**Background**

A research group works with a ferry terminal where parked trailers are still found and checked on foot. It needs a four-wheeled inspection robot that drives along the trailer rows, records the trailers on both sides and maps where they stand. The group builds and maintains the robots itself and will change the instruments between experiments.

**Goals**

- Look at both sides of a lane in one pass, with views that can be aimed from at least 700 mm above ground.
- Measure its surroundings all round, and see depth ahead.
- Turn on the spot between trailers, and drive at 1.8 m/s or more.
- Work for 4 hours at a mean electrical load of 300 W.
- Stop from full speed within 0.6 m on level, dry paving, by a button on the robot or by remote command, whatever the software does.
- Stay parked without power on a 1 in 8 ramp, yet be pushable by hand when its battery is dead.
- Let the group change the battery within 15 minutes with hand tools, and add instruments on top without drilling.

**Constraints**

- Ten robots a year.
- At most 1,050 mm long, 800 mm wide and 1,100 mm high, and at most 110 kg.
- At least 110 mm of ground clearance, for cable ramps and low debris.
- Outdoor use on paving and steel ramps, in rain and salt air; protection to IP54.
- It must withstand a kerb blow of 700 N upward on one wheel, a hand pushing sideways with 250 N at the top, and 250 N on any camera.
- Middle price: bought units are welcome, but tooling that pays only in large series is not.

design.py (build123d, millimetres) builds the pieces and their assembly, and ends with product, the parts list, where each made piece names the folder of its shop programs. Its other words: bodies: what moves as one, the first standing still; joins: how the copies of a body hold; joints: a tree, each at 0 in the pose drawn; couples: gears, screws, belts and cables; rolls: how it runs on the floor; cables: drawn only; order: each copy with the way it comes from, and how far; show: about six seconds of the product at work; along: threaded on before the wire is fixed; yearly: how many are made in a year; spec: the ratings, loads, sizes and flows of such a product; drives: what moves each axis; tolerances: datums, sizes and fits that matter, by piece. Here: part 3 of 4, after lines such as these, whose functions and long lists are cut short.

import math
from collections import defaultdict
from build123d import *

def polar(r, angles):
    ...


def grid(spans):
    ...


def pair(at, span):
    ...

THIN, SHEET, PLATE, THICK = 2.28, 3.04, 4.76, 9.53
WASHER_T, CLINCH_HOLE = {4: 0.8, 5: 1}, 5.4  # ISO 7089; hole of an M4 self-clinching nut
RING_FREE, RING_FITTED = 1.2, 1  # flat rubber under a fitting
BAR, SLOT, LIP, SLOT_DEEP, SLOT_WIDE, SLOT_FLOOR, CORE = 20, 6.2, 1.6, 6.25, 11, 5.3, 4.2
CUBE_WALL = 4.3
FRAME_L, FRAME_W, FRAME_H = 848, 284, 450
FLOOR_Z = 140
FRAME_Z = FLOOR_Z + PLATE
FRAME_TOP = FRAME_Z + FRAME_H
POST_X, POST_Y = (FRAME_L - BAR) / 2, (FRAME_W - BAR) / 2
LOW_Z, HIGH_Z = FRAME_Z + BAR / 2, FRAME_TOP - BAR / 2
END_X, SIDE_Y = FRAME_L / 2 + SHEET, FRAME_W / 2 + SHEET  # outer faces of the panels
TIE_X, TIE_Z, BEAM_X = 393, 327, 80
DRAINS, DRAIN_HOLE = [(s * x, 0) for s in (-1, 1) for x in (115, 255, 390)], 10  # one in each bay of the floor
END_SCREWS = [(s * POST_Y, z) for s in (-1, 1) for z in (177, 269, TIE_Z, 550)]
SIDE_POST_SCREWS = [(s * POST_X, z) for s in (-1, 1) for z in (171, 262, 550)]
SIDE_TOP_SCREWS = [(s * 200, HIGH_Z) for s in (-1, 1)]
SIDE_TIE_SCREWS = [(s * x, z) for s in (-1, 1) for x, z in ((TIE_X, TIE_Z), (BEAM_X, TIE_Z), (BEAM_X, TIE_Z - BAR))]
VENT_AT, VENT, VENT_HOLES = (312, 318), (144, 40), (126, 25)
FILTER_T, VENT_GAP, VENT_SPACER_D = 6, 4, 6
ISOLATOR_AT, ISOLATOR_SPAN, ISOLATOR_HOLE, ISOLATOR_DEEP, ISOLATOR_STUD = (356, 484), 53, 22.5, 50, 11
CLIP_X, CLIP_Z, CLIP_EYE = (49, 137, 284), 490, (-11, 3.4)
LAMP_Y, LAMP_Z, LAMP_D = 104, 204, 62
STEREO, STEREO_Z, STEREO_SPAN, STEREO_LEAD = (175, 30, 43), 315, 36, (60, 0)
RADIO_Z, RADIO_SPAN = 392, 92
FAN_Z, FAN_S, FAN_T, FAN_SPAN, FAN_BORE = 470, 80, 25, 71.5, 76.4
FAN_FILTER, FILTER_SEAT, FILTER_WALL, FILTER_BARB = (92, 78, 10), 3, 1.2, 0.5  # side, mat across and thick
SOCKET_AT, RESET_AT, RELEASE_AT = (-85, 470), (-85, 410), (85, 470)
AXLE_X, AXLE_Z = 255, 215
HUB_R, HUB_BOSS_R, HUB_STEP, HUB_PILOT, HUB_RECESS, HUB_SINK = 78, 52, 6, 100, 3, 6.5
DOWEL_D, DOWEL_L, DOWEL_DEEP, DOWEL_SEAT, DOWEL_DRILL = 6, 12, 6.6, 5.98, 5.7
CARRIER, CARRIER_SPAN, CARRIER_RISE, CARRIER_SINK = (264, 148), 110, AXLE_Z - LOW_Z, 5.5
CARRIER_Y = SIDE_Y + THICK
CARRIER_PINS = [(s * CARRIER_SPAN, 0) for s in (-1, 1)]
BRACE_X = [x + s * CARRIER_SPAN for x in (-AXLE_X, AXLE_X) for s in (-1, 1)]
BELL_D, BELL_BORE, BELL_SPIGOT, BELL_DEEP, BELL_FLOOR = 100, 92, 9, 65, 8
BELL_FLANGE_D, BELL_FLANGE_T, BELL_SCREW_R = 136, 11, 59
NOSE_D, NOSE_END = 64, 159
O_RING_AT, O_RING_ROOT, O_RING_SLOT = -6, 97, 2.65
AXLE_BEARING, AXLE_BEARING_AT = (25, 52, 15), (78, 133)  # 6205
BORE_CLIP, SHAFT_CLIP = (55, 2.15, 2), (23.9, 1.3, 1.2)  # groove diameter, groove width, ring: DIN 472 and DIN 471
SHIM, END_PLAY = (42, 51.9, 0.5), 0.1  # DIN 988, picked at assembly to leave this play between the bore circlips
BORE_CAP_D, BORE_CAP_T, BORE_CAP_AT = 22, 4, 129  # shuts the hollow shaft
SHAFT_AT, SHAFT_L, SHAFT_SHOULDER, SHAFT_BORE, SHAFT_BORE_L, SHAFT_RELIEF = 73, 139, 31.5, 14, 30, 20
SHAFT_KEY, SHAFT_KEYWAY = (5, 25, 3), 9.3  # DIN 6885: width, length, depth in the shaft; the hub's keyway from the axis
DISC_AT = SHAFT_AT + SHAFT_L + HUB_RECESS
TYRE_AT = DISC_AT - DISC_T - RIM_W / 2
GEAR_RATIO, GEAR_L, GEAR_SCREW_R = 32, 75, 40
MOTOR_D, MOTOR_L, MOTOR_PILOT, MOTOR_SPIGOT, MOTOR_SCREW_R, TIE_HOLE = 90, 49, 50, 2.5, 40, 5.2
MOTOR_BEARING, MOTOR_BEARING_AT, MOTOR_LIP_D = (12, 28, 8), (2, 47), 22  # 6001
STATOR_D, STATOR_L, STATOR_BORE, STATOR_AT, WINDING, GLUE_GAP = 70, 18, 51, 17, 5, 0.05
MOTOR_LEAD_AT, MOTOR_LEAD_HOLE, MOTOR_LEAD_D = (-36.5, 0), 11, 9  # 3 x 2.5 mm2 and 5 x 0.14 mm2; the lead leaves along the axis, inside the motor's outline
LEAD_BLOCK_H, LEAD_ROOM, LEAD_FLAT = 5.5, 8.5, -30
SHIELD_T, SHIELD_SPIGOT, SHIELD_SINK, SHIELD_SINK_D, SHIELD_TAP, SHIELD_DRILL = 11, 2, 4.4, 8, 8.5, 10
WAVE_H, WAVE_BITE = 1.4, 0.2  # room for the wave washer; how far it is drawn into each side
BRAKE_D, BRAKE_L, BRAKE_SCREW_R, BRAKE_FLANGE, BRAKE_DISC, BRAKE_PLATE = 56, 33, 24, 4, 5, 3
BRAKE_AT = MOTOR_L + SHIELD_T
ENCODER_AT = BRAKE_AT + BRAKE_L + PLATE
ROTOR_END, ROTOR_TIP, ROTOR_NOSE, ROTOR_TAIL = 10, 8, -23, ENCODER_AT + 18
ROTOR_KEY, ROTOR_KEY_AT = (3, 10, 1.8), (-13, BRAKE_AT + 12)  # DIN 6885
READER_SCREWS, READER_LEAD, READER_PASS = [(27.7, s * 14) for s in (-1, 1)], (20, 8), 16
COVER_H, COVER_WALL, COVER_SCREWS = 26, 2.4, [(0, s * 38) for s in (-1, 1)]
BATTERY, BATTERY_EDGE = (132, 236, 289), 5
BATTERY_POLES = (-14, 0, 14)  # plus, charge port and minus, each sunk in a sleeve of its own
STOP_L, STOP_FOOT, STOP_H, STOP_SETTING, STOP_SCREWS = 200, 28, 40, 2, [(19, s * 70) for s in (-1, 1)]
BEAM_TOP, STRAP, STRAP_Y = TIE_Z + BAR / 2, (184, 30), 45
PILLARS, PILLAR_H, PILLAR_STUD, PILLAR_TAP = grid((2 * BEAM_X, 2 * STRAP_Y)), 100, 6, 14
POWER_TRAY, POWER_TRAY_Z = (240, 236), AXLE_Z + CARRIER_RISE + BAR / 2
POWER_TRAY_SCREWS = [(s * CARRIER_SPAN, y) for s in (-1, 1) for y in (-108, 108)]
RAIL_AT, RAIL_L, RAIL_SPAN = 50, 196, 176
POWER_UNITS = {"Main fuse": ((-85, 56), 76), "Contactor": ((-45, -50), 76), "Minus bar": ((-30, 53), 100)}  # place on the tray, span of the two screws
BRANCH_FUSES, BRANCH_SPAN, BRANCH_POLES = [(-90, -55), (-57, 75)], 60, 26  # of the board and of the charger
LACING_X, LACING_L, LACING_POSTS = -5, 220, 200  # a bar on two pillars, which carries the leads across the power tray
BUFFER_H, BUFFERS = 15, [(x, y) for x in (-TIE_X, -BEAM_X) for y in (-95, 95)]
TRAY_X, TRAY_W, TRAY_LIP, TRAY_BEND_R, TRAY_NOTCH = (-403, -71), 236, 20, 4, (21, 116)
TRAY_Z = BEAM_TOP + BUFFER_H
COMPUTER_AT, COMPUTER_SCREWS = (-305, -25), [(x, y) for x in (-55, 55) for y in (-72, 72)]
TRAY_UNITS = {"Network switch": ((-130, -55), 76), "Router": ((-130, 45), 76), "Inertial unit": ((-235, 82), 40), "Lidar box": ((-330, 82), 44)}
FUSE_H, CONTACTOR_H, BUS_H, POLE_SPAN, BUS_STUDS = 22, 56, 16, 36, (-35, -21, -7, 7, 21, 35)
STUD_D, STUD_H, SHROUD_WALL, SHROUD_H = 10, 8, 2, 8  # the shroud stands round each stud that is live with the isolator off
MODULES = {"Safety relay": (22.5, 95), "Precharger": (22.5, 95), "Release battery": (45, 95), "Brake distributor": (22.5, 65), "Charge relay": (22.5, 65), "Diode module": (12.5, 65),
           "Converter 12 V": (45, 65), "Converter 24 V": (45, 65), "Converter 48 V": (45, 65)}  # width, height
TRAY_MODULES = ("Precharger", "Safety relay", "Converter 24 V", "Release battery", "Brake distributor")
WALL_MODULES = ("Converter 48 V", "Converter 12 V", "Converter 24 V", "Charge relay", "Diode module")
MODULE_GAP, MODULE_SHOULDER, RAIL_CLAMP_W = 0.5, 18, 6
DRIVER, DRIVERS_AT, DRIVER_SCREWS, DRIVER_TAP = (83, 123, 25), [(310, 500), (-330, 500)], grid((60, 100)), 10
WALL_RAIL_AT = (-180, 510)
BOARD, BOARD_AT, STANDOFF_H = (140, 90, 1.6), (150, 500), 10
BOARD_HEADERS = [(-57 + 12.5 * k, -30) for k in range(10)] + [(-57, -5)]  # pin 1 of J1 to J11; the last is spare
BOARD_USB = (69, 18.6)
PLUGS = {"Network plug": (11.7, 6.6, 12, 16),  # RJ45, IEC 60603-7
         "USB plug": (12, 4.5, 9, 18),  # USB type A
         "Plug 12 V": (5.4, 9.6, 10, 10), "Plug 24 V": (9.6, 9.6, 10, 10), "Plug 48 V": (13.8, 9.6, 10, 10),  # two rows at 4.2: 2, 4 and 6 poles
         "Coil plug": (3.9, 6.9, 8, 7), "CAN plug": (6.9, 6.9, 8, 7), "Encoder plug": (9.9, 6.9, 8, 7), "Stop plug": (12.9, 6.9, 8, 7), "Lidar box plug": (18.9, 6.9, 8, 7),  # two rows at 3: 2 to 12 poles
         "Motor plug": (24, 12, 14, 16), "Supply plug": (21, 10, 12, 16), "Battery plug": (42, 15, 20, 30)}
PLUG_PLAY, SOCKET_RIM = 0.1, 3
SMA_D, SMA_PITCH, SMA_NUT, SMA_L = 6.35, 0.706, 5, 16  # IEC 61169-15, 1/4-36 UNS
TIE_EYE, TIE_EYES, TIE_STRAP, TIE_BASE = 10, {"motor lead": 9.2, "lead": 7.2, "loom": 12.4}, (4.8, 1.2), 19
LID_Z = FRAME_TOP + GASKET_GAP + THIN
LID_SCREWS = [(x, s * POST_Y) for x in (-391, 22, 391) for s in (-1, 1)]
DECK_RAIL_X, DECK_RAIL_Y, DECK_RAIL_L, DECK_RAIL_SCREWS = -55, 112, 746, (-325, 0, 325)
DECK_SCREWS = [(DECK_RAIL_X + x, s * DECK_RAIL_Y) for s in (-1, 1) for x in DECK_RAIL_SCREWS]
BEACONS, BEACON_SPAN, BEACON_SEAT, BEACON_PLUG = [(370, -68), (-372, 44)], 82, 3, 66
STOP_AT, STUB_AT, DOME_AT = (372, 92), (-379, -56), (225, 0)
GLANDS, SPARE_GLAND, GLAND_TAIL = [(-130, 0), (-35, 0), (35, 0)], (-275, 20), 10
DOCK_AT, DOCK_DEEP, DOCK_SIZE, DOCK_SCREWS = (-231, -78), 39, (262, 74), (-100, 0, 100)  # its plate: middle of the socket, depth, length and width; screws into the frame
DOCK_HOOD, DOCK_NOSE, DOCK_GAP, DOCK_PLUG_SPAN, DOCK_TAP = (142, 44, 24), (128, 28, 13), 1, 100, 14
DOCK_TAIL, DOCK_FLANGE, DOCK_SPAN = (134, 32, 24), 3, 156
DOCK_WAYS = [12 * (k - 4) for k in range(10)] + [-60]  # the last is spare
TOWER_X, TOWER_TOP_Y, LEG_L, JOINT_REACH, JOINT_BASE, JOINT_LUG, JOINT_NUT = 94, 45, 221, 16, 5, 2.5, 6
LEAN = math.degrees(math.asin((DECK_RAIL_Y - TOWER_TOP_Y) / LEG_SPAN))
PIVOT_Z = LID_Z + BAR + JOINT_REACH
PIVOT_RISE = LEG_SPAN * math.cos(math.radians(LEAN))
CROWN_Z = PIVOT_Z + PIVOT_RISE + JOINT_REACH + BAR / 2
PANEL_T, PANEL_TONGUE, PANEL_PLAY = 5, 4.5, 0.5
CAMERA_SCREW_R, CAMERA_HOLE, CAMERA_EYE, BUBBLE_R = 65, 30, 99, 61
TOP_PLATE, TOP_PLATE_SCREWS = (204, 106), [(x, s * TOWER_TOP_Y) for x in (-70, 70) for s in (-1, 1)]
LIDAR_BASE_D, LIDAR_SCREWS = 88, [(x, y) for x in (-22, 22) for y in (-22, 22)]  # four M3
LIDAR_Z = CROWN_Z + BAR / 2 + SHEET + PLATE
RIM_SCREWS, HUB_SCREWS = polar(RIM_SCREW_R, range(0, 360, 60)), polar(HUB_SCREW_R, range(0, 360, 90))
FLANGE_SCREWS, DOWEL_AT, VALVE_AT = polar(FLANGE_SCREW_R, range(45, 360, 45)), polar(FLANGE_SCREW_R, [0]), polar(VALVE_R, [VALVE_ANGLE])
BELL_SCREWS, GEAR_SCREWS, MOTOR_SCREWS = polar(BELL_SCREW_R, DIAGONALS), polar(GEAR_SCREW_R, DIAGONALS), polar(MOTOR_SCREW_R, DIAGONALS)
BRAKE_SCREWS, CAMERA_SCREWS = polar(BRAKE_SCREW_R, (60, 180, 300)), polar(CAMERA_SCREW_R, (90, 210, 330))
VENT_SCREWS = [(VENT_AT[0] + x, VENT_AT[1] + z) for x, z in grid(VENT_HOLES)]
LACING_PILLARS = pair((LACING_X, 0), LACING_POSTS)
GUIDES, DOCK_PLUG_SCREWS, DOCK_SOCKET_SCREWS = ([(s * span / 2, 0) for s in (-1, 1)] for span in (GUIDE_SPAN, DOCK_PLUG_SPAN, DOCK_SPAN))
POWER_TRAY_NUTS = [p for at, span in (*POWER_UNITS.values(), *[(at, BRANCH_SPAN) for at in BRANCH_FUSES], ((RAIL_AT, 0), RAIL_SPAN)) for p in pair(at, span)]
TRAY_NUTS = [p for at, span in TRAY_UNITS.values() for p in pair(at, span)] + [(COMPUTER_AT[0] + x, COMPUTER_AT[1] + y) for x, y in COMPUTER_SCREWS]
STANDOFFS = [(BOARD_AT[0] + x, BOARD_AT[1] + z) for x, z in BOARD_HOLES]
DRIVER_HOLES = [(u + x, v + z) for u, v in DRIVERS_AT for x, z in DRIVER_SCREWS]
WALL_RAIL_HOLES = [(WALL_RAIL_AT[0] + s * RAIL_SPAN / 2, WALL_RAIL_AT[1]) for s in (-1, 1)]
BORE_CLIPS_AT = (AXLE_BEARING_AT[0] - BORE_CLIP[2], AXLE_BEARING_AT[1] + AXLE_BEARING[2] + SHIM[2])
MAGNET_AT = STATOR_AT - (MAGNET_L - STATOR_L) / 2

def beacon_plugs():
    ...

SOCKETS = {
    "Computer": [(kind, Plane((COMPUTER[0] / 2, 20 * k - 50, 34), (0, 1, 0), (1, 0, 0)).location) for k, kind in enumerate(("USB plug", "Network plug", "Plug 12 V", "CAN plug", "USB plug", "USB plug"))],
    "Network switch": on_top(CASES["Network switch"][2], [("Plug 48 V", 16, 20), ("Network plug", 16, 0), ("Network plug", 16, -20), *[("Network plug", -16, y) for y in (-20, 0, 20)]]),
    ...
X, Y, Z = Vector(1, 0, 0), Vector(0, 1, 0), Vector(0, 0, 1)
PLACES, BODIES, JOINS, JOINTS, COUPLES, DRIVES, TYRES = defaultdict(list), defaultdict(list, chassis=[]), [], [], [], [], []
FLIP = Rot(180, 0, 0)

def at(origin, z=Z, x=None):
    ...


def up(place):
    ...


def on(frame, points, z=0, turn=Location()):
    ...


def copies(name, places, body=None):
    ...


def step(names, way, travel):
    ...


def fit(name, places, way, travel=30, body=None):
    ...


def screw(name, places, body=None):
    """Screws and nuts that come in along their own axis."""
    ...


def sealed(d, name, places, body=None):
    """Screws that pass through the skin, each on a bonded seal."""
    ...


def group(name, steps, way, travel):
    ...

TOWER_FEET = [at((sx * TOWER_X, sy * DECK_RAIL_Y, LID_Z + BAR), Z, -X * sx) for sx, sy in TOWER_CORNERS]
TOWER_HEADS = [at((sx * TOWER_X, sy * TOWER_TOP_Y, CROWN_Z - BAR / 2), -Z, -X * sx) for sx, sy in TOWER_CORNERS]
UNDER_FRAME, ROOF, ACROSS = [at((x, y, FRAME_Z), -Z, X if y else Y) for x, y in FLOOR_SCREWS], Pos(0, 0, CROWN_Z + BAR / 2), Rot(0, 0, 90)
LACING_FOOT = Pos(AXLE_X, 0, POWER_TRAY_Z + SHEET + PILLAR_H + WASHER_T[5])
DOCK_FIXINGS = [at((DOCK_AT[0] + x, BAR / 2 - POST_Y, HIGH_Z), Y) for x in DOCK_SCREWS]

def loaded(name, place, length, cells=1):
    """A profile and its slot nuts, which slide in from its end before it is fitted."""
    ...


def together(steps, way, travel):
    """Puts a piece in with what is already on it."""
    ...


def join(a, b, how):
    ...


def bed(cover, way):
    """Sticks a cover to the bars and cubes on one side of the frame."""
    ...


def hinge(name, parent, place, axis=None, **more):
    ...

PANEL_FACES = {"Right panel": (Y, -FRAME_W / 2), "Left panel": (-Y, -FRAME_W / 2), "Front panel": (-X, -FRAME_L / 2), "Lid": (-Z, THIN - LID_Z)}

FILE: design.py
PANEL_TIES = {
    "Right panel": {"loom": [(-240, 480, X), (-200, 500, X), (-80, 440, X), (-40, 460, X), (-40, 500, X), (0, 480, X), (80, 440, X), (160, 460, X), (160, 500, X), (260, 400, Z), (280, 460, X), (320, 240, Z)]},
    "Left panel": {"motor lead": [(-280, 330, X), (-260, 380, X), (-180, 310, Z), (125, 330, Z), (180, 300, Z), (220, 387, X), (260, 374, X)],
                   "lead": [(-240, 410, X), (-220, 420, X), (-80, 410, X), (-40, 420, X), (100, 410, X), (140, 420, X)],
                   "loom": [(-280, 400, X), (-240, 320, Z), (-200, 440, X), (-120, 340, X), (-120, 440, X), (-80, 260, X), (0, 460, X), (80, 360, X), (80, 440, X), (100, 280, Z), (200, 420, X), (200, 440, X), (220, 320, Z), (340, 240, Z)]},
    "Front panel": {"loom": [(-80, 360, Z)]},
    "Lid": {"lead": [(-180, 60, X), (-120, 40, X)],
            "loom": [(-80, 20, X), (0, 20, X), (40, 40, X), (120, 20, X)]},
}
# In a profile's slot: kind, face and y
SLOT_TIES = {
    ("Brace", 1): [("loom", -Z, -30), ("motor lead", -X, 20), ("loom", -Z, 90)],
    ("Brace", 2): [("motor lead", -X, 20)],
    ("Brace", 4): [("loom", X, 90)],
    ("Brace", 5): [("loom", Z, -30), ("loom", -Z, 60)],
    ("Lacing bar", 0): [("lead", X, -90), ("loom", Z, -30), ("lead", X, 0), ("loom", -X, 0), ("loom", -Z, 60), ("loom", -X, 90)],
}


def panel_tie_steps(panel):
    face, level = PANEL_FACES[panel]
    u, v = (axis for axis in (X, Y, Z) if not axis.dot(face))
    steps = [fit(kind.capitalize() + " tie", [at(face * level + u * a + v * b, face, way) for a, b, way in places], face) for kind, places in PANEL_TIES[panel].items()]
    for tie in [tie for ties in steps for tie in ties["put"]]:
        join(tie, panel + "-1", "glue")
    return steps


def slot_tie_steps(bar, copy, centre):
    steps = []
    for kind, face, y in SLOT_TIES.get((bar, copy), []):
        steps.append(fit(kind.capitalize() + " slot tie", at(centre + face * BAR / 2 + Y * y, face, Y), face, 10))
        join(steps[-1], f"{bar}-{copy + 1}", "snap")
    return steps


def guard_steps(sheet, name, places):
    steps = [fit(name, place, up(place), 15) for place in places]
    for guard in steps:
        join(guard, sheet, "clamp")
    return steps


def frame_steps():
    steps = []
    for z, sz in ((LOW_Z, -1), (HIGH_Z, 1)):
        corners = [(sx, sy, Vector(sx * POST_X, sy * POST_Y, z)) for sx, sy in ((-1, -1), (1, -1), (1, 1), (-1, 1))]
        cube = lambda sx, sy, p: at(p, Z * sz, X * sx if sx * sy * sz > 0 else Y * sy)
        cube_screw = lambda p, way: screw("Sunk screw M5x16, thread lock", at(p - way * (BAR / 2 - CUBE_WALL), way))
        level = []
        for k, (sx, sy, p) in enumerate(corners):
            bar = loaded("Cross bar", at((p.X, 0, z), Y), FRAME_W - 2 * BAR) if k % 2 else loaded("Long bar" if sz > 0 else "Sill bar", at((0, p.Y, z), X), FRAME_L - 2 * BAR)
            level += [fit("Corner cube", cube(sx, sy, p), Z), *together(bar, Z, 30)]
        level += [cube_screw(p, way) for sx, sy, p in corners for way in (X * sx, Y * sy)]
        if sz < 0:
            steps += level + [s for _, _, p in corners for s in together(loaded("Corner post", Pos(p.X, p.Y, (LOW_Z + HIGH_Z) / 2), FRAME_H - 2 * BAR), Z, 30)]
        else:
            steps += group("top ring", level, Z, 30)
        steps += [cube_screw(p, Z * sz) for _, _, p in corners]
    steps.append(fit("Cross bar", [at((x, 0, LOW_Z), Y) for x in BRACE_X], Z))
    floor, drains = fit("Floor", Pos(0, 0, FLOOR_Z), -Z), fit("Drain valve", on(Pos(0, 0, FRAME_Z), DRAINS), Z, 20)
    bed(floor, -Z)
    for drain in drains["put"]:
        join(drain, floor, "snap")
    steps += [floor, screw("Button screw M5x10, thread lock", [p * Pos(0, 0, PLATE) for p in UNDER_FRAME]), drains]
    for k, s in enumerate((-1, 1), 1):
        stop = at((s * BATTERY[0] / 2, 0, FRAME_Z), Z, X * s)
        steps += [fit("Battery stop", stop, Z, 460), screw("Washer M4", on(stop, STOP_SCREWS, THIN)), screw("Button screw M4x8, thread lock", on(stop, STOP_SCREWS, THIN + WASHER_T[4]))]
        steps.append(fit("Battery guide", at((0, s * (POST_Y - BAR / 2), LOW_Z), -Y * s), -Y * s, 10))
        join(steps[-1], f"Sill bar-{k}", "glue")
    return steps


def side_steps(s):
    out, name = Y * s, "Right panel" if s < 0 else "Left panel"
    spot = lambda x, z, proud=0: at((x, s * (FRAME_W / 2 + proud), z), out)
    panel = fit(name, at((0, SIDE_Y if s > 0 else -FRAME_W / 2, 0), -Y), out)
    bed(panel, out)
    guard = fit("Splash guard", at(spot(*VENT_AT).position, -out, X * s), -out)
    join(guard, panel, "glue")
    dress = [panel, fit("Filter mat", spot(*VENT_AT, SHEET - (FILTER_T - VENT_GAP) / 2), out), screw("Vent spacer", [spot(x, z, SHEET) for x, z in VENT_SCREWS]),
             fit("Vent plate", spot(*VENT_AT, SHEET + VENT_GAP), out), screw("Button screw M3x10, nylon patch", [spot(x, z, 2 * SHEET + VENT_GAP) for x, z in VENT_SCREWS]), guard, *panel_tie_steps(name)]
    if s < 0:
        clips = [at((x, -FRAME_W / 2, CLIP_Z), Y, Z) for x in CLIP_X]
        dress += [fit("Cable clip", clips, Y), *sealed(4, "Button screw M4x12", [spot(x, CLIP_Z, SHEET) for x in CLIP_X]), screw("Lock nut M4", [p * Pos(0, 0, 2.4) for p in clips])]
    steps = group(name.lower(), dress, out, 80) + [screw("Button screw M5x8, thread lock", [spot(x, z, SHEET) for x, z in SIDE_POST_SCREWS + SIDE_TOP_SCREWS])]
    for x in (-AXLE_X, AXLE_X):
        carrier, pins = fit("Carrier plate", spot(x, AXLE_Z, SHEET + THICK), out), fit("Dowel", [spot(x + u, AXLE_Z + v) for u, v in CARRIER_PINS], -out, 20)
        join(carrier, panel, "glue")
        for pin in pins["put"]:
            join(pin, carrier, "press")
        steps += together([carrier, pins], out, 30)
    seat = SHEET + THICK - CARRIER_SINK
    steps.append(screw("Cap screw M5x40, thread lock", [spot(x, LOW_Z, seat) for x in BRACE_X]))
    if s < 0:
        for x, z in [(x, AXLE_Z + CARRIER_RISE) for x in BRACE_X] + [(-TIE_X, TIE_Z), (TIE_X, TIE_Z)]:
            steps += together(loaded("Brace", at((x, 0, z), Y), FRAME_W), Y, 300)
        for k in (-1, 1):
            beam, guide = loaded("Battery beam", at((k * BEAM_X, 0, TIE_Z - BAR / 2), Y), FRAME_W, 2), fit("Battery guide", at((k * (BEAM_X - BAR / 2), 0, TIE_Z - BAR / 2), -X * k), -X * k)
            join(guide, beam[0], "glue")
            steps += together([*beam, guide], Y, 300)
    return steps + [screw("Cap screw M5x20, thread lock", [spot(x, AXLE_Z + CARRIER_RISE, seat) for x in BRACE_X]), screw("Button screw M5x16, thread lock", [spot(x, z, SHEET) for x, z in SIDE_TIE_SCREWS])]


def bearing(name, place, body, shaft, way):
    """A bearing's two rings: the inner is pressed on its shaft, the outer slides into its housing."""
    inner, outer = copies(name + " inner ring", place, body), copies(name + " outer ring", place)
    join(inner[0], shaft, "press")
    return step(inner + outer, way, 100)


def drive_steps(name, sx, sy, angle):
    """One wheel with its axle and motor; angle: how far the wheel stands turned."""
    wheel, rotor, out = name + " wheel", name + " rotor", Y * sy
    axle = at((sx * AXLE_X, sy * CARRIER_Y, AXLE_Z), out, X * sx)
    turning, motor = axle * Rot(0, 0, angle), axle * Pos(0, 0, BELL_DEEP - GEAR_L) * FLIP
    along = lambda frame, z: frame * Pos(0, 0, z)

    housing, shaft = fit("Axle housing", axle, out), fit("Wheel shaft", along(turning, SHAFT_AT), out, 110, wheel)
    seal, dowel = fit("Shaft seal", along(axle, NOSE_END) * FLIP, out, 15), fit("Dowel", on(turning, DOWEL_AT, SHAFT_AT + SHAFT_L - DOWEL_L / 2), out, 15, wheel)
    join(seal, housing, "press")
    cap = fit("Bore cap", along(turning, SHAFT_AT + BORE_CAP_AT), out, 15, wheel)
    join(dowel, shaft, "press")
    join(cap, shaft, "press")
    hub_steps = [housing, fit("O-ring", along(axle, O_RING_AT + O_RING_SLOT / 2), -out, 10), fit("Bore circlip", along(axle, BORE_CLIPS_AT[0]), -out, 95),
                 bearing("Wheel bearing", along(axle, AXLE_BEARING_AT[0]), wheel, shaft, out), fit("Bearing spacer", along(axle, AXLE_BEARING_AT[0] + AXLE_BEARING[2]), out, 80),
                 fit("Shaft spacer", along(axle, AXLE_BEARING_AT[0] + AXLE_BEARING[2]), out, 80, wheel),
                 bearing("Wheel bearing", along(axle, AXLE_BEARING_AT[1]), wheel, shaft, out), fit("Shim", along(axle, BORE_CLIPS_AT[1] - SHIM[2]), out, 20), fit("Bore circlip", along(axle, BORE_CLIPS_AT[1]), out, 20), seal, shaft,
                 fit("Shaft circlip", along(turning, AXLE_BEARING_AT[0] - SHAFT_CLIP[2]), -out, 95, wheel), dowel, cap]

    case, output, intake = copies("Gearbox case", along(axle, BELL_DEEP)), copies("Gearbox output", along(turning, BELL_DEEP), wheel), copies("Gearbox input", along(axle, BELL_DEEP), rotor)
    key_place = lambda frame, r, z: frame * Location((r, 0, z), (0, 90, 0))
    key = key_place(along(turning, BELL_DEEP), SHAFT_BORE / 2 - SHAFT_KEY[2], 21)
    drive_key = fit("Key 5x5x25", key, up(key), 10, wheel)
    shell, spindle = fit("Motor housing", motor, -out), fit("Rotor shaft", motor, -out, 30, rotor)
    stack, coils, magnets = copies("Stator stack", along(motor, STATOR_AT)), copies("Stator windings", along(motor, STATOR_AT)), fit("Magnet ring", along(motor, MAGNET_AT), -out, 100, rotor)
    join(stack[0], shell, "glue")
    join(magnets, spindle, "glue")
    shield, bush = fit("End shield", along(motor, MOTOR_L), -out, 80), fit("Lead bush", on(motor, [MOTOR_LEAD_AT], BRAKE_AT), -out, 15)
    join(bush, shield, "press")
    keys = [fit("Key 3x3x10", key_place(motor, ROTOR_END / 2 - ROTOR_KEY[2], z), X * sx, 10, rotor) for z in ROTOR_KEY_AT]
    rotor_steps = [spindle, magnets, *[bearing("Motor bearing", along(motor, z), rotor, spindle, way) for z, way in zip(MOTOR_BEARING_AT, (out, -out))], *keys]
    brake, encoder = along(motor, BRAKE_AT), along(motor, ENCODER_AT)
    motor_steps = [step(case + output + intake, out, 30), drive_key, *group(name + " stator", [shell, step(stack + coils, -out, 50)], -out, 20), *group(name + " rotor set", rotor_steps, -out, 80),
                   fit("Wave washer", along(motor, MOTOR_BEARING_AT[1] + MOTOR_BEARING[2] - WAVE_BITE), -out, 80), shield, bush, screw("Cap screw M4x65, thread lock", on(motor, MOTOR_SCREWS, BRAKE_AT - SHIELD_SINK)),
                   step(copies("Brake body", brake) + copies("Brake armature", brake) + copies("Brake disc", brake, rotor), -out, 70), fit("Encoder plate", along(brake, BRAKE_L), -out), screw("Cap screw M3x45, thread lock", on(encoder, BRAKE_SCREWS)),
                   step(copies("Encoder ring", encoder, rotor) + copies("Encoder reader", encoder), -out, 30), screw("Set screw M3x4, thread lock", key_place(encoder, ROTOR_TIP / 2 + 4, 14), rotor), screw("Cap screw M3x10, thread lock", on(encoder, READER_SCREWS, 6.8)),
                   fit("Encoder cover", encoder, -out), screw("Cap screw M3x30, nylon patch", on(encoder, COVER_SCREWS, COVER_H))]
    hub_steps += [*group(name + " motor", motor_steps, -out, 120), *sealed(5, "Cap screw M5x16, thread lock", on(axle, GEAR_SCREWS, BELL_DEEP + BELL_FLOOR))]

    middle, disc = along(turning, TYRE_AT), along(turning, DISC_AT)
    rim = fit("Rim", middle, out, 30, wheel)
    tyre, tube = copies("Tyre", Location(middle.position, (-90, 0, 0)), wheel), copies("Inner tube", middle, wheel)
    wheel_steps = [rim, step(tyre + tube, out, 120), fit("Wheel disc", disc, out, 40, wheel), screw("Sunk screw M5x30, thread lock", on(disc, RIM_SCREWS), wheel),
                   fit("Hub", disc, out, 40, wheel), screw("Sunk screw M8x16, thread lock", on(disc, HUB_SCREWS, HUB_STEP), wheel)]

    hinge(wheel, "chassis", middle, Y)
    hinge(rotor, "chassis", motor, Y)
    COUPLES.append({"follows": rotor, "drive": wheel, "ratio": GEAR_RATIO, "between": [intake[0], output[0]], "unit": True})
    DRIVES.append({"joint": wheel, "by": [stack[0], magnets["put"][0]], "rated": 35, "peak": 52, "speed": 540, "brake": True})
    TYRES.append([wheel, tyre[0]])
    return ([*group(name + " drive", hub_steps, out, 160), screw("Cap screw M8x20, thread lock", on(axle, BELL_SCREWS, BELL_FLANGE_T))],
            [*group(wheel + " set", wheel_steps, out, 120), screw("Cap screw M6x16, thread lock", on(disc, FLANGE_SCREWS, 2 * HUB_STEP - HUB_SINK), wheel)])


def mouth(name, k, copy=0):
    return PLACES[name][copy] * SOCKETS[name][k][1] * Pos(0, 0, SOCKET_RIM)

def plug_steps(*units):
    steps = []
    for name, copy in [(name, copy) for name in units for copy in range(len(PLACES[name]))]:
        for k, (kind, _) in enumerate(SOCKETS[name]):
            steps.append(fit(kind, mouth(name, k, copy), up(mouth(name, k, copy)), 23 if name == "Battery" else 17))
            if kind == "Motor plug":  # it comes down past its driver and goes in from below
                steps[-1] = {"put": steps[-1]["put"], "path": [[0, 0, -17], [0, -30, 0], [0, 0, 180]]}
            if kind in PLUGS:
                join(steps[-1], f"{name}-{copy + 1}", "snap")
    return steps


def railed(place, rail, names, way_in=()):
    """The modules side by side on a mounting rail, between two end clamps; they slide on from its end."""
    row = [("Rail clamp", RAIL_CLAMP_W), *[(name, MODULES[name][0]) for name in names], ("Rail clamp", RAIL_CLAMP_W)]
    steps, y = [], -(sum(width + MODULE_GAP for _, width in row) - MODULE_GAP) / 2
    for name, width in row:
        slide = Plane(place).y_dir * (RAIL_L / 2 - y + width)
        steps.append({"put": copies(name, place * Pos(0, y + width / 2)), "path": [[round(v) for v in slide], *way_in]})
        join(steps[-1], rail, "clamp")
        y += width + MODULE_GAP
    return steps


def tray_steps():
    def units(deck, table):
        return [s for name, (spot, span) in table for s in (fit(name, on(deck, [spot]), Z), screw("Button screw M4x8, thread lock", on(deck, pair(spot, span), 2)))]

    def with_nuts(name, place, spots):
        sheet, nuts = fit(name, place, Z), screw("Clinch nut M4", on(place, spots, 0, FLIP))
        for one in nuts["put"]:
            join(one, sheet, "press")
        return [sheet, nuts]

    tray = Pos(AXLE_X, 0, POWER_TRAY_Z)
    deck = tray * Pos(0, 0, SHEET)
    rail = fit("Mounting rail", deck * Pos(RAIL_AT, 0), Z)
    power = [*with_nuts("Power tray", tray, POWER_TRAY_NUTS), rail, screw("Button screw M4x8, thread lock", on(deck, pair((RAIL_AT, 0), RAIL_SPAN), 1)), *railed(deck * Pos(RAIL_AT, 0), rail, TRAY_MODULES),
             *units(deck, [*POWER_UNITS.items(), *[("Branch fuse", (spot, BRANCH_SPAN)) for spot in BRANCH_FUSES]]),
             *guard_steps("Power tray-1", "Short edge guard", [at((AXLE_X, s * POWER_TRAY[1] / 2, POWER_TRAY_Z + SHEET / 2), Y * s) for s in (-1, 1)])]
    place = at((LACING_FOOT * Pos(LACING_X, 0, BAR / 2)).position, Y)
    bar = loaded("Lacing bar", place, LACING_L)
    lacing = [*bar, *capped(bar[0], place, LACING_L), screw("Washer M5", on(LACING_FOOT, LACING_PILLARS, 0, FLIP)), screw("Pillar", on(LACING_FOOT, LACING_PILLARS, -WASHER_T[5], FLIP)), *slot_tie_steps("Lacing bar", 0, place.position)]
    power += [*together(lacing, Z, 120), screw("Button screw M5x10, thread lock", on(tray, LACING_PILLARS, 0, FLIP))]
    steps = group("power tray", power, Z, 320) + [fit("Button screw M5x8, thread lock", on(deck, POWER_TRAY_SCREWS), Z, 320)]

    deck = Pos(0, 0, TRAY_Z + SHEET)
    computer = deck * Pos(*COMPUTER_AT)
    data = [*with_nuts("Computer tray", Pos(0, 0, TRAY_Z), TRAY_NUTS), fit("Computer", computer, Z), screw("Button screw M4x8, thread lock", on(computer, COMPUTER_SCREWS, 2)), *units(deck, TRAY_UNITS.items()),
            *guard_steps("Computer tray-1", "Long edge guard", [Pos(sum(TRAY_X) / 2, s * (TRAY_W - SHEET) / 2, TRAY_Z + TRAY_LIP) for s in (-1, 1)])]
    return steps + [screw("Rubber buffer", on(Pos(0, 0, BEAM_TOP), BUFFERS)), *group("computer tray", data, Z, 260), screw("Button screw M5x8, thread lock", on(deck, BUFFERS))]


def wall_steps():
    """Drivers, power board and converters hang on the left panel; their screws come from outside."""
    wall, outside = at((0, FRAME_W / 2, 0), -Y), lambda places: on(wall, places, -SHEET, FLIP)
    way_in = [[0, -40, 0], [0, 0, 180]]
    lowered = lambda names: {"put": names, "path": way_in}
    place = wall * Pos(*WALL_RAIL_AT) * ACROSS
    rail = fit("Mounting rail", place, -Y)
    board = [fit("Power board", on(wall, [BOARD_AT], STANDOFF_H), -Y), fit("Standoff", on(wall, STANDOFFS), Y), screw("Button screw M3x6, thread lock", on(wall, STANDOFFS, STANDOFF_H + BOARD[2]))]
    return [lowered(rail["put"]), *sealed(4, "Button screw M4x10, thread lock", outside(WALL_RAIL_HOLES)), screw("Nut M4", on(wall, WALL_RAIL_HOLES, 1)), *railed(place, rail, WALL_MODULES, way_in),
            lowered(copies("Motor driver", on(wall, DRIVERS_AT))), *sealed(4, "Button screw M4x10, thread lock", outside(DRIVER_HOLES)),
            {"group": "power board", "steps": board}, lowered(["@power board"]), *sealed(3, "Button screw M3x8, thread lock", outside(STANDOFFS))]


def battery_steps():
    """The battery goes in last. For a change the lid is lifted off, the plug pulled, and the two straps come off."""
    beams, top = Pos(0, 0, BEAM_TOP), Pos(0, 0, BEAM_TOP + WASHER_T[5] + PILLAR_H)
    steps = [screw("Washer M5", on(beams, PILLARS)), screw("Pillar", on(beams, PILLARS, WASHER_T[5])), fit("Battery", Pos(0, 0, FRAME_Z), Z, 460)]
    for y in (-STRAP_Y, STRAP_Y):
        strap, pad = fit("Battery strap", top * Pos(0, y), Z), fit("Battery pad", top * Pos(0, y) * FLIP, -Z)
        join(pad, strap, "glue")
        steps += together([strap, pad], Z, 170)
    return steps + [screw("Button screw M5x16, thread lock", on(top, PILLARS, PLATE)), *plug_steps("Battery")]


def dock_steps():
    plate = Pos(*DOCK_AT, LID_Z - THIN - DOCK_DEEP)
    dock = [fit("Dock bracket", plate, Z), fit("Dock socket", plate, Z, 40), screw("Button screw M4x12", on(plate, DOCK_SOCKET_SCREWS, DOCK_FLANGE)), screw("Lock nut M4", on(plate, DOCK_SOCKET_SCREWS, -SHEET, FLIP))]
    return group("dock", dock, Z, 80) + [screw("Button screw M5x8, thread lock", [p * Pos(0, 0, SHEET) for p in DOCK_FIXINGS])]


def isolator_steps():
    switch = at((ISOLATOR_AT[0], -FRAME_W / 2, ISOLATOR_AT[1]), -Y)
    body, key = copies("Isolator", switch), copies("Isolator key", switch * Rot(0, 0, -55), "isolator key")
    hinge("isolator key", "chassis", switch, range=[-90, 0], holds_by=key + body)
    return [{"put": body, "path": [[0, 40, 0], [0, 0, 140]]}, step(key, -Y, 30), screw("Button screw M5x8, thread lock", on(switch, [(k * ISOLATOR_SPAN / 2, 0) for k in (-1, 1)], SHEET))]


def ring(d, place):
    return screw(f"Sealing ring M{d}", place * Pos(0, 0, (RING_FITTED - RING_FREE) / 2))


def through(parts, place, wall, d):
    """A unit whose threaded tail goes through a wall, on a sealing ring and with its nut behind."""
    return [ring(d, place), step([c for name in parts for c in copies(name, place)], up(place), 40), screw(f"Panel nut M{d}", place * Pos(0, 0, -wall) * FLIP)]


def end_steps(s):
    face = at((s * END_X, 0, 0), X * s, Y * s)
    spot = lambda u, z, proud=0: face * Pos(u, z, proud)
    dress = [fit("Front panel" if s > 0 else "Rear panel", spot(0, 0, -SHEET), X * s)]
    bed(dress[0], X * s)
    if s > 0:
        for y in (-LAMP_Y, LAMP_Y):
            dress += through(("Lamp body", "Lamp lens"), spot(y, LAMP_Z), SHEET, 12)
            join(*dress[-2]["put"], "glue")  # the lens comes bonded into its body
        grommet = fit("Grommet", spot(STEREO_LEAD[0], STEREO_Z + STEREO_LEAD[1], -SHEET) * FLIP, -X)
        join(grommet, dress[0], "snap")
        dress += [grommet, fit("Stereo bracket", spot(0, STEREO_Z), X), fit("Stereo camera", spot(0, STEREO_Z, SHEET), X), *sealed(3, "Button screw M3x12, thread lock", [spot(k * STEREO_SPAN / 2, STEREO_Z, -SHEET) * FLIP for k in (-1, 1)]),
                  fit("Radio stop receiver", spot(0, RADIO_Z, -SHEET) * Rot(0, 180, 0), -X), *sealed(3, "Button screw M3x10, nylon patch", [spot(k * RADIO_SPAN / 2, RADIO_Z) for k in (-1, 1)]), *plug_steps("Radio stop receiver"), *panel_tie_steps("Front panel")]
    else:
        # The fan blows in through its filter, so the air leaves by the side vents
        fan, corners, base = spot(0, FAN_Z, -SHEET - FAN_T), grid((FAN_SPAN, FAN_SPAN)), spot(0, FAN_Z, RING_FITTED)
        frame, rotor = copies("Fan frame", fan), copies("Fan rotor", fan, "fan")
        hinge("fan", "chassis", fan)
        DRIVES.append({"joint": "fan", "by": frame + rotor, "rated": 0.004, "peak": 0.008, "speed": 18000})
        guard = copies("Fan filter base", base) + copies("Fan filter gasket", spot(0, FAN_Z, (RING_FITTED - RING_FREE) / 2))
        mat, cover = fit("Fan filter mat", spot(0, FAN_Z), -X), fit("Fan filter cover", base, -X)
        join(cover, guard[0], "snap")
        dress += [step(frame + rotor, X, 30), step(guard, -X, 30), *sealed(4, "Cap screw M4x40", on(base, corners, FILTER_SEAT)), screw("Lock nut M4", on(fan, corners, 0, FLIP)), mat, cover,
                  *through(["Charge socket", "Charge socket cap"], spot(*SOCKET_AT), SHEET, 20), *through(["Reset button"], spot(*RESET_AT), SHEET, 16)]
        switch = spot(*RELEASE_AT)
        body, key = copies("Release switch", switch), copies("Release key", switch, "release key")
        hinge("release key", "chassis", switch, range=[-90, 0], holds_by=key + body)
        dress += [ring(22, switch), step(body + key, -X, 30), screw("Panel nut M22", switch * Pos(0, 0, -SHEET) * FLIP), fit("Release switch contacts", switch, X)]
    return group("front panel" if s > 0 else "rear panel", dress, X * s, 60) + [screw("Button screw M5x8, thread lock", on(face, END_SCREWS))]


def capped(bar, place, length):
    caps = [fit("End cap", end * Pos(0, 0, length / 2), up(end), 10) for end in (place, place * FLIP)]
    for cap in caps:
        join(cap, bar, "press")
    return caps


def lid_steps():
    top, ledge = Pos(0, 0, LID_Z), Pos(0, 0, FRAME_TOP)
    dress = [fit("Lid", top, Z)]
    for s in (-1, 1):
        place = at((DECK_RAIL_X, s * DECK_RAIL_Y, LID_Z + BAR / 2), X)
        rail = loaded("Deck rail", place, DECK_RAIL_L)
        dress += together(rail + capped(rail[0], place, DECK_RAIL_L), Z, 30)
    dress += sealed(5, "Button screw M5x8, thread lock", on(top, DECK_SCREWS, -THIN, FLIP))
    for spot, plug in zip(BEACONS, beacon_plugs()):
        beacon, screws = top * Pos(*spot), pair(spot, BEACON_SPAN)
        dress += [step([c for name in ("Beacon foot", "Beacon gasket", "Beacon lens", "Beacon cap") for c in copies(name, beacon)], Z, 30), *sealed(4, "Button screw M4x12", on(top, screws, BEACON_SEAT)), screw("Lock nut M4", on(top, screws, -THIN, FLIP)),
                  *through(["Beacon plug"], at((*plug, LID_Z), Z, X * math.copysign(1, spot[0])), THIN, 12)]
    dress += through(["Stub antenna"], top * Pos(*STUB_AT), THIN, 12) + through(["Dome antenna"], top * Pos(*DOME_AT), THIN, 20)
    for spot in GLANDS:
        dress += through(["Cable gland"], top * Pos(*spot), THIN, 20)
    dress += through(["Blanking plug"], top * Pos(*SPARE_GLAND), THIN, 20)
    button = top * Pos(*STOP_AT)
    collar, head = copies("Stop button collar", button), copies("Stop button head", button, "stop button")
    JOINTS.append({"name": "stop button", "type": "slide", "on": "chassis", "moves": "stop button", "at": list(button.position), "axis": [0, 0, -1], "range": [0, 5], "holds_by": head + collar})
    dress += [ring(22, button), step(collar + head, Z, 30), screw("Panel nut M22", button * Pos(0, 0, -THIN) * FLIP), fit("Stop button contacts", button, -Z)]
    dock = top * Pos(*DOCK_AT)
    dress += [fit("Dock plug", dock * Pos(0, 0, -THIN), -Z), *sealed(5, "Button screw M5x16, nylon patch", on(dock, DOCK_PLUG_SCREWS)),
              fit("Guide pin", on(dock, GUIDES, -THIN, FLIP), -Z), *sealed(5, "Button screw M5x16, nylon patch", on(dock, GUIDES)), *panel_tie_steps("Lid")]
    gasket = fit("Lid gasket", ledge, Z)
    bed(gasket, Z)
    return [gasket, fit("Lid spacer", on(ledge, LID_SCREWS), Z), *group("lid", dress, Z, 100), *sealed(5, "Button screw M5x10, thread lock", on(top, LID_SCREWS))]


def tower_steps():
    footed = lambda places: [fit("Pivot joint half", places, up(places[0])), screw("Button screw M5x10, thread lock", [p * Pos(0, 0, JOINT_BASE) for p in places])]
    walls = {sy: at((0, sy * (DECK_RAIL_Y + TOWER_TOP_Y) / 2, PIVOT_Z + PIVOT_RISE / 2), (Y * sy).rotate(Axis.X, sy * LEAN), -X * sy) for sy in (-1, 1)}

    def pivots(places):
        """The nut lies between the lugs and clamps the outer pair; the screw's end pins the inner pair."""
        return [s for p in places for s in (fit("Pivot joint nut", p * Location((2 * JOINT_LUG - BAR / 2, 0, JOINT_REACH), (0, 90, 0)), Y * math.copysign(1, p.position.Y), 20),
                                            screw("Button screw M5x20, thread lock", p * Location((-BAR / 2, 0, JOINT_REACH), (0, -90, 0))))]

    def strip(panel, sx, sy, way):
        """On the tongue that enters the leg at sx, sy along way."""
        channel = fit("Panel strip", at(walls[sy].position + X * sx * TOWER_X - way * BAR / 2, Plane(walls[sy]).y_dir, way), way, 10)
        join(channel, panel, "clamp")
        return channel

    steps = footed(TOWER_FEET)
    for sx, name in ((-1, "rear"), (1, "front")):
        panel = fit("Tower end panel", at((sx * TOWER_X, 0, LID_Z), X), Z)
        steps += group(name + " tower end", [panel, *[strip(panel, sx, sy, up(walls[sy])) for sy in (-1, 1)]], Z, 30)
    for sy, name in ((-1, "right"), (1, "left")):
        wall, out = walls[sy], up(walls[sy])
        rise, camera = Plane(wall).y_dir, wall * Pos(0, 0, PANEL_T / 2)
        side = [fit("Tower side panel", wall, out)]
        for sx in (-1, 1):
            centre = wall.position + X * sx * TOWER_X
            side += [strip(side[0], sx, sy, X * sx), fit("Tower leg", at(centre, rise), X * sx)]
            for way in (rise, -rise):
                end = at(centre + way * LEG_L / 2, way, X * sx)
                side += [fit("Pivot joint half", end, way), screw("Button screw M5x16, thread lock", end * Pos(0, 0, JOINT_BASE))]
        pan, tilt = name + " camera pan", name + " camera tilt"
        shell = [c for part in ("Camera housing", "Camera trim", "Camera bubble") for c in copies(part, camera)]
        platform, head = copies("Camera platform", camera, pan), copies("Camera block", camera, tilt)
        hinge(pan, "chassis", camera)
        hinge(tilt, pan, camera * Pos(0, 0, CAMERA_EYE), Plane(camera).x_dir, range=[-90, 90])
        DRIVES.extend({"joint": joint, "by": by, "rated": 0.1, "peak": 0.15, "speed": 100} for joint, by in ((pan, shell[:1] + platform), (tilt, platform + head)))
        side += [step(shell + platform + head, out, 30), fit("Backing ring", wall * Pos(0, 0, -PANEL_T / 2 - THIN), -out), screw("Button screw M4x16, nylon patch", on(wall, CAMERA_SCREWS, -PANEL_T / 2 - THIN, FLIP))]
        steps += group(name + " tower side", side, out, 60)
    steps += pivots(TOWER_FEET)

    crown = [fit("Crown cross bar", at((-TOWER_X, 0, CROWN_Z), Y), Z)]
    for sy in (-1, 1):
        place = at((0, sy * TOWER_TOP_Y, CROWN_Z), X, Y * sy)
        bar = loaded("Crown side bar", place, 2 * TOWER_X + BAR)
        crown += together(bar + capped(bar[0], place, 2 * TOWER_X + BAR), Y * sy, 30)
    crown.append(fit("Crown cross bar", at((TOWER_X, 0, CROWN_Z), Y), Z))
    crown += [screw("Cap screw M5x25, thread lock", [at((x, sy * (TOWER_TOP_Y + BAR / 2 - SLOT_DEEP), CROWN_Z), Y * sy) for x in (-TOWER_X, TOWER_X)]) for sy in (-1, 1)]
    lidar = Pos(0, 0, LIDAR_Z)
    case = [c for part in ("Lidar foot", "Lidar window", "Lidar cap") for c in copies(part, lidar)] + copies("Lidar plug", lidar * Location((-47, 0, 9), (0, -90, 0)))
    rotor = copies("Lidar rotor", lidar, "lidar")
    hinge("lidar", "chassis", lidar)
    DRIVES.append({"joint": "lidar", "by": case[:1] + rotor, "rated": 0.02, "peak": 0.04, "speed": 3600})
    crown += [*footed(TOWER_HEADS), fit("Top plate", ROOF, Z), screw("Button screw M5x8, thread lock", on(ROOF, TOP_PLATE_SCREWS, SHEET)),
              fit("Lidar base", ROOF * Pos(0, 0, SHEET), Z), step(case + rotor, Z, 30), screw("Cap screw M3x12, thread lock", on(ROOF, LIDAR_SCREWS, 0, FLIP))]
    return steps + group("crown", crown, Z, 40) + pivots(TOWER_HEADS)


ORDER = frame_steps() + side_steps(-1) + side_steps(1)
ORDER += [s for k, brace in enumerate(PLACES["Brace"]) for s in slot_tie_steps("Brace", k, brace.position)]
CORNERS = [drive_steps(*corner) for corner in (("front right", 1, -1, 0), ("rear right", -1, -1, 108), ("front left", 1, 1, 0), ("rear left", -1, 1, 0))]
ORDER += [s for drive, _ in CORNERS for s in drive] + tray_steps() + plug_steps("Computer", *TRAY_UNITS) + wall_steps() + isolator_steps() + end_steps(1) + end_steps(-1)
ORDER += plug_steps("Contactor", "Safety relay", "Brake distributor", "Motor driver") + dock_steps() + battery_steps() + lid_steps() + tower_steps() + [s for _, wheel in CORNERS for s in wheel]


# Those of lid and tower end in the dock's plug, so that nothing ties the lid to the body. The others pass the battery along the side panels, so that it lifts out between them.
# Each runs through its ties, and no lead inside hangs free for more than 270, a motor's for 210.

def spot(name, x=0, y=0, z=0, copy=0):
    return (PLACES[name][copy] * Pos(x, y, z)).position


def plug(name, k, copy=0, across=0):
    kind = SOCKETS[name][k][0]
    return (mouth(name, k, copy) * Pos(across, 0, PLUGS[kind][3] if kind in PLUGS else SMA_L)).position


def header(number, across=1.9):
    x, y = BOARD_HEADERS[number - 1]
    return spot("Power board", x + across, y, BOARD[2])


def module(name, x, y=0, copy=0):
    return spot(name, x, y, MODULES[name][1] - MODULE_SHOULDER, copy)


def in_lid(way):
    return spot("Dock plug", DOCK_WAYS[way], DOCK_HOOD[1] / 2 + SOCKET_RIM, -TIE_EYE)


def in_body(way):
    return spot("Dock socket", DOCK_WAYS[way], 0, -DOCK_TAIL[2] - SOCKET_RIM)


def run(start, route, end):
    """Straight runs: an axis and where the run ends on it, or several for a slanting run; a bare axis runs until it is level with the end."""
    corners = [start]
    for leg in route.split():
        point = list(corners[-1])
        for move in leg.split(","):
            axis = "xyz".index(move[0])
            point[axis] = float(move[1:]) if move[1:] else list(end)[axis]
        corners.append(Vector(point))
    return corners


def cable(d, colour, corners, radius=None):
    """A cable along the corners, each rounded to a little over three diameters."""
    ways = [(b - a).normalized() for a, b in zip(corners, corners[1:])]
    points = [(corners[0], ways[0])]
    for corner, before, after in zip(corners[1:], ways, ways[1:]):
        back = (radius or 3.3 * d) * math.tan(math.radians(before.get_angle(after)) / 2)
        if back > 0.1:
            points += [(corner - before * back, before), (corner + after * back, after)]
    points.append((corners[-1], ways[-1]))
    return {"d": d, "finish": colour + " rubber", "through": [["chassis", [round(v, 2) for v in point], [round(v, 4) for v in way]] for point, way in points]}


def down_the_tower(k):
    """From a dome camera's socket to the gland under it."""
    gland = spot("Cable gland", copy=k + 1)
    return [spot("Camera housing", z=22, copy=k), spot("Camera housing", z=-45, copy=k), gland + Z * 70]


MOTOR_LEADS = [spot("Stator windings", *MOTOR_LEAD_AT, STATOR_L + WINDING + LEAD_BLOCK_H, k) for k in range(4)]
BRAKE_LEADS = [spot("Brake body", BRAKE_D / 2, 0, 22, k) for k in range(4)]
ENCODER_LEADS = [spot("Encoder reader", *READER_LEAD, 14, k) for k in range(4)]
BATTERY_PLUS, CHARGE_PORT, BATTERY_MINUS = (plug("Battery", 0, 0, across) for across in BATTERY_POLES)
FUSE = [spot("Main fuse", x, y, FUSE_H + STUD_H) for x, y in pair((0, 0), POLE_SPAN)]
BOARD_FUSE, CHARGE_FUSE = ([spot("Branch fuse", x, y, FUSE_H + STUD_H, k) for x, y in pair((0, 0), BRANCH_POLES)] for k in (0, 1))
SWITCHED = [spot("Isolator", s * ISOLATOR_STUD, 0, -ISOLATOR_DEEP) for s in (-1, 1)]
CONTACTS = [spot("Contactor", x, y, CONTACTOR_H + STUD_H) for _, y in pair((0, 0), POLE_SPAN) for x in (-12, 0, 12)]  # battery side, then drive side
CHARGE_POLES = [spot("Charge socket", x, y, -22) for x, y in polar(4.5, (90, 210, 330))]
MINUS = [spot("Minus bar", 0, y, BUS_H + STUD_H) for y in BUS_STUDS]
FIRST_CLIP, LAST_CLIP = (spot("Cable clip", CLIP_EYE[0], 0, CLIP_EYE[1], k) + X * s * 6 for k, s in ((2, 1), (0, -1)))
UNDER_GLANDS = [spot("Cable gland", z=-10, copy=k) for k in range(3)]
LIDAR_LOOP = [spot("Lidar plug", z=32), spot("Lidar plug", z=75), spot("Lidar plug", z=105) - Z * 28, spot("Lidar plug", z=100) - Z * 80, UNDER_GLANDS[0] + Z * 160]

CABLES = [
    # Motors: phases and Hall sensors
    cable(MOTOR_LEAD_D, "orange", run(MOTOR_LEADS[0], "y-58 x135,y-30,z225 x125,y-5,z275.2 y z387 x z", plug("Motor driver", 0))),
    cable(MOTOR_LEAD_D, "orange", run(MOTOR_LEADS[1], "y-65 x-165,y2,z275.2 y38 x-262,y,z330 x z", plug("Motor driver", 0, 1))),
    cable(MOTOR_LEAD_D, "orange", run(MOTOR_LEADS[2], "y48 x180,z265 y z374 x z", plug("Motor driver", 1))),
    cable(MOTOR_LEAD_D, "orange", run(MOTOR_LEADS[3], "y48 x-180,z265 y z380 x z", plug("Motor driver", 1, 1))),
    # Brakes and encoders
    cable(3.5, "grey", run(BRAKE_LEADS[0], "x299 x322.5,y-129.5,z223 z288 x390.5,y-40,z349.5 y51 x,y,z385 z", plug("Brake distributor", 0))),
    cable(3.5, "grey", run(BRAKE_LEADS[1], "x-299 z252.7 x-147.5,y-53 y-20 x-97,y134.5,z257.5 x-70 x70,y129.5,z357.5 x90 x252.5,y77,z376.8 y43 x,z400 y z", plug("Brake distributor", 1))),
    cable(3.5, "grey", run(BRAKE_LEADS[2], "x299 x337.5,y129.5,z223 z278 y,z400 x z", plug("Brake distributor", 2))),
    cable(3.5, "grey", run(BRAKE_LEADS[3], "x-299 z252.7 x-147.5,y73 y107 x-90,y129.5,z262.5 x102.5 z303 x,y,z385 z", plug("Brake distributor", 3))),
    cable(4, "green", run(ENCODER_LEADS[0], "y15 x337.5 y134.5,z222 z258 x222.5,z295 z338 x,y90 z y", plug("Motor driver", 2))),
    cable(4, "green", run(ENCODER_LEADS[1], "y-7 x-375.5,y72,z329.5 y140 x,y83,z y", plug("Motor driver", 2, 1))),
    cable(4, "green", run(ENCODER_LEADS[2], "y7 x390.5 y42,z309.5 y78 x,y90 z y", plug("Motor driver", 3))),
    cable(4, "green", run(ENCODER_LEADS[3], "y7 z280 x-237.5,y129.5 z360 x,y83,z y", plug("Motor driver", 3, 1))),
    # Battery, fuse, isolator, contactor and drivers
    cable(7, "red", run(BATTERY_PLUS, "x z", FUSE[1])),
    cable(7, "red", run(FUSE[0], "z373 x270 y15,z399.3 y-28 x,y-59,z y", SWITCHED[0])),
    cable(7, "red", run(SWITCHED[1], "y-59 x270,y-62,z399.3 y-125 x,z379 y z", CONTACTS[2])),
    cable(7, "black", run(BATTERY_MINUS, "x109 x,y,z326 z", MINUS[5])),
    cable(7, "red", run(CONTACTS[5], "z411 x,y84,z y", plug("Motor driver", 4, 0, 5.5))),
    cable(7, "black", run(MINUS[3], "z434 x,y71,z y", plug("Motor driver", 4, 0, -5.5))),
    cable(7, "red", run(CONTACTS[3], "z379 x188,y132,z420 x-268 y71,z x y", plug("Motor driver", 4, 1, 5.5))),
    cable(7, "black", run(MINUS[4], "z365 x150,y132,z410 x-275 y70 x,z y", plug("Motor driver", 4, 1, -5.5))),
    # Charger: the plus through its fuse and the charge relay, the minus to the bar
    cable(3, "red", run(CHARGE_PORT, "x115 x,z332 z", CHARGE_FUSE[1])),
    cable(3, "red", run(CHARGE_FUSE[0], "z332 x227.5,y75,z396.8 y105 x15,y129.5,z457.5 x-109 x-185,z437.5 x-215 y81 x,z y", module("Charge relay", -40, -5))),
    cable(3, "red", run(module("Charge relay", -40, 5), "y68 x-397,y,z x", CHARGE_POLES[1])),
    cable(3, "black", run(MINUS[2], "z442.5 x215,y134.5 x179 x9,z457.5 x-135 x-191,z442.5 x-228 x-360,y z x", CHARGE_POLES[2])),
    cable(1.5, "black", run(spot("Charge socket cap", 0, -14, 12), "z440 x z", spot("Charge socket", 0, -14, 1.5))),  # the cap's tether
    # Coil of the charge relay: from both sides of its contact through the diodes, and back by the pilot
    cable(2, "red", run(module("Charge relay", -34, -5), "y84 x y", module("Diode module", -34))),
    cable(2, "red", run(module("Charge relay", -28, -5), "y84 x y", module("Diode module", -28))),
    cable(2, "white", run(module("Diode module", 28), "y84 x y", module("Charge relay", 28, -5))),
    cable(2.5, "white", run(module("Charge relay", 40, 5), "y69 x-348,y,z x", CHARGE_POLES[0])),
    # Power board and converters
    cable(3, "red", run(CONTACTS[0], "z366 x z", BOARD_FUSE[0])),
    cable(3, "red", run(BOARD_FUSE[1] - X * 3, "z338 x,y89,z y", header(1, 0))),
    cable(3, "black", run(MINUS[1], "z348 y-15 x227.5,z396.8 y15 x,y89,z y", header(1, 5.08))),
    cable(5, "grey", run(header(2), "y89 x133,z442.5 y129.5 x-141 y75 x,z y", module("Converter 12 V", -34))),
    cable(5, "grey", run(header(3), "y89 x146,z442.5 y134.5 x-148 y75 x,z y", module("Converter 24 V", -34, 0, 1))),
    cable(5, "grey", run(header(4), "y82 x108,z437.5 y129.5 x-71 x,y75 z y", module("Converter 48 V", -34))),
    cable(5, "grey", run(module("Converter 12 V", 34, 10), "y75 x-187,y,z x", plug("Computer", 2))),
    cable(4, "grey", run(module("Converter 12 V", 34, -10), "y71 x,y,z450 z", plug("Router", 0))),
    cable(4, "grey", run(module("Converter 24 V", 34, 0, 1), "y56 x,y,z463 z", plug("Lidar box", 2))),
    cable(4, "grey", run(module("Converter 48 V", 34), "y78 x,y,z420 z", plug("Network switch", 0))),
    # Supply of the stop circuit, and precharge
    cable(3, "red", run(BOARD_FUSE[1] + X * 3, "z332 y,z356 x z", module("Converter 24 V", -34, -10))),
    cable(3, "black", run(MINUS[0], "z348 x,y,z349 z", module("Converter 24 V", -34, 10))),
    cable(4, "grey", run(module("Converter 24 V", 28), "z384 y z", module("Safety relay", 28, 5))),
    cable(4, "grey", run(module("Converter 24 V", 34, 10), "z384 y z", module("Release battery", 34, -5))),
    cable(4, "grey", run(header(5), "y92 x232.5,y18,z396.8 y-10 y,z382 x z", module("Precharger", -28, -5))),
    cable(2.5, "red", run(module("Precharger", -40, -5), "z378 x,y z", CONTACTS[4])),
    # Stop circuit: inputs
    cable(5, "yellow", run(in_body(9), "z510 x-61,y-129.5,z502.5 x172 x,y,z414 z", plug("Safety relay", 0))),
    cable(5, "yellow", run(module("Safety relay", 40, -5), "z450 x,y z", plug("Radio stop receiver", 1))),
    cable(3, "black", run(in_body(1), "z510 x-215,y-134.5,z497.5 x-191 x-49,z462.5 x301 x,y,z453 z", plug("Radio stop receiver", 0))),
    cable(4, "yellow", run(module("Safety relay", -34, -5), "z381.8 x247.5,y-3 y x90,y129.5,z362.5 x70 x-110,z342.5 x-130 x-217,z397.5 x-290 x-400,y,z x", spot("Reset button", z=-18))),
    cable(4, "yellow", run(module("Safety relay", -34, 5), "z427 x170,y-129.5,z497.5 x-218 x,y78,z y", module("Charge relay", 34, -5))),
    cable(4, "yellow", run(module("Safety relay", -40, 5), "z382 x,y z", plug("Contactor", 1))),
    # Stop circuit: outputs to the contactor, to both drivers' safe torque off and to the brakes
    cable(3, "yellow", run(module("Safety relay", 28, -5), "z379 y z", module("Precharger", 28, -5))),
    cable(3.5, "yellow", run(module("Precharger", -40, 5), "z381 x,y z", plug("Contactor", 0))),
    cable(5, "yellow", run(module("Safety relay", -28, 5), "z386 x252.5,y48,z381.8 y81 x y55,z y", plug("Motor driver", 5))),
    cable(5, "yellow", run(module("Safety relay", -28, -5), "z392 x257.5,y-129.5,z372 z462.5 x-52 x-228,z482.5 x-261 x,y96,z y", plug("Motor driver", 5, 1))),
    cable(4, "yellow", run(module("Safety relay", 40, 5), "z382 y z", module("Brake distributor", 40, 5))),
    # Brake release
    cable(4, "grey", run(module("Release battery", 28, -5), "z382 y z", module("Brake distributor", 28, -5))),
    cable(5, "yellow", run(module("Brake distributor", -34), "z420 x252.5,y-18,z421.8 y-42 x172,y-134.5,z457.5 x-52 x-228,y-129.5,z477.5 x-252 x-369,y,z x", spot("Release switch contacts", -5, 0, -47))),
    # Lamps, beacons and fan
    cable(4, "black", run(header(6), "y100 x252.5,y2,z416.8 y-48 x416.5,y-77.5,z378 z297 x389,y,z x", spot("Lamp body", z=-14))),
    cable(4, "black", run(header(7), "y86 x222.5,y129.5,z360 z302 x404,y,z x", spot("Lamp body", z=-14, copy=1))),
    cable(4, "black", run(in_body(8), "z521 x-90,y-129.5,z437.5 x98 x227.5,y-10,z401.8 y10 x,y100,z y", header(8))),
    cable(4, "black", run(in_body(0), "z514 x-210,y-134.5,z502.5 x108 x150,z497.5 x178 x232.5,y-32,z401.8 y10 x,y100,z y", header(9))),
    cable(3, "black", run(header(10), "y101 x247.5,y-21,z421.8 y-39 x169,y-129.5,z457.5 x-149 x-231,y-134.5,z477.5 x-255 x,y,z530 z", spot("Fan frame", 0, FAN_S / 2 - 0.2, FAN_T / 2))),
    *[cable(4, "black", [spot("Beacon plug", x, 0, 14, k) for x in (15, BEACON_PLUG - 44)]) for k in (0, 1)],
    # Network, USB and CAN
    cable(6, "blue", run(in_body(3), "z507 x,y,z441 z", plug("Network switch", 1))),
    cable(6, "blue", run(in_body(4), "z507 x,y,z441 z", plug("Network switch", 2))),
    cable(6, "black", run(in_body(2), "z507 x,y,z422 z", plug("Lidar box", 0))),
    cable(5, "blue", run(plug("Computer", 1), "x-181 y,z438 x z", plug("Network switch", 3))),
    cable(5, "blue", run(plug("Router", 1), "z438 y z", plug("Network switch", 5))),
    cable(5, "blue", run(plug("Lidar box", 1), "z428 x,y,z438 z", plug("Network switch", 4))),
    cable(4.5, "black", run(spot("Stereo camera", *STEREO_LEAD), "x405 x411.5,y-82.5,z296 z371 x309,z y x", FIRST_CLIP) + run(LAST_CLIP, "x33 x20,y-129.5,z477.5 x-64 x-189,y,z x", plug("Computer", 0))),
    cable(3.5, "black", run(plug("Inertial unit", 0), "z415 x-183,y z x", plug("Computer", 5))),
    cable(3.5, "black", run(spot("Power board", *BOARD_USB, BOARD[2] + 2), "x246 x238,y134.5,z422.5 x190 x90,z362.5 x70 x-110,z342.5 x-130 x-183,z y x", plug("Computer", 4))),
    cable(4, "violet", run(plug("Computer", 3), "x-179 y129.5,z442.5 x-240 y90 x,z y", plug("Motor driver", 6, 1))),
    cable(4, "violet", run(plug("Motor driver", 7, 1), "y83 x-263,y134.5,z437.5 x218 x,y83,z y", plug("Motor driver", 6))),  # the front driver's other plug holds the terminating resistor
    # Dome antenna: two leads for 5G, one for GNSS
    cable(3, "black", run(in_body(5), "z517 x,y,z431 z", plug("Router", 2))),
    cable(3, "black", run(in_body(6), "z517 x,y,z431 z", plug("Router", 3))),
    cable(3, "black", run(in_body(7), "z517 x,y,z431 z", plug("Router", 4))),
    # Lid and tower, to the dock: rear beacon, stub antenna, lidar, cameras, dome antenna, front beacon and stop button
    cable(4, "black", run(spot("Beacon plug", z=-12, copy=1), "z570 y-36 x,z y", in_lid(0))),
    cable(3, "black", run(spot("Stub antenna", z=-12), "z567 x,y-18,z y", in_lid(1))),
    cable(6, "black", LIDAR_LOOP + run(UNDER_GLANDS[0], "z565 x y-41,z y", in_lid(2))),
    cable(6, "blue", down_the_tower(0) + run(UNDER_GLANDS[1], "z559 x-167,y60,z x y", in_lid(3))),
    cable(6, "blue", down_the_tower(1) + run(UNDER_GLANDS[2], "z559 x-107,y40,z x y", in_lid(4))),
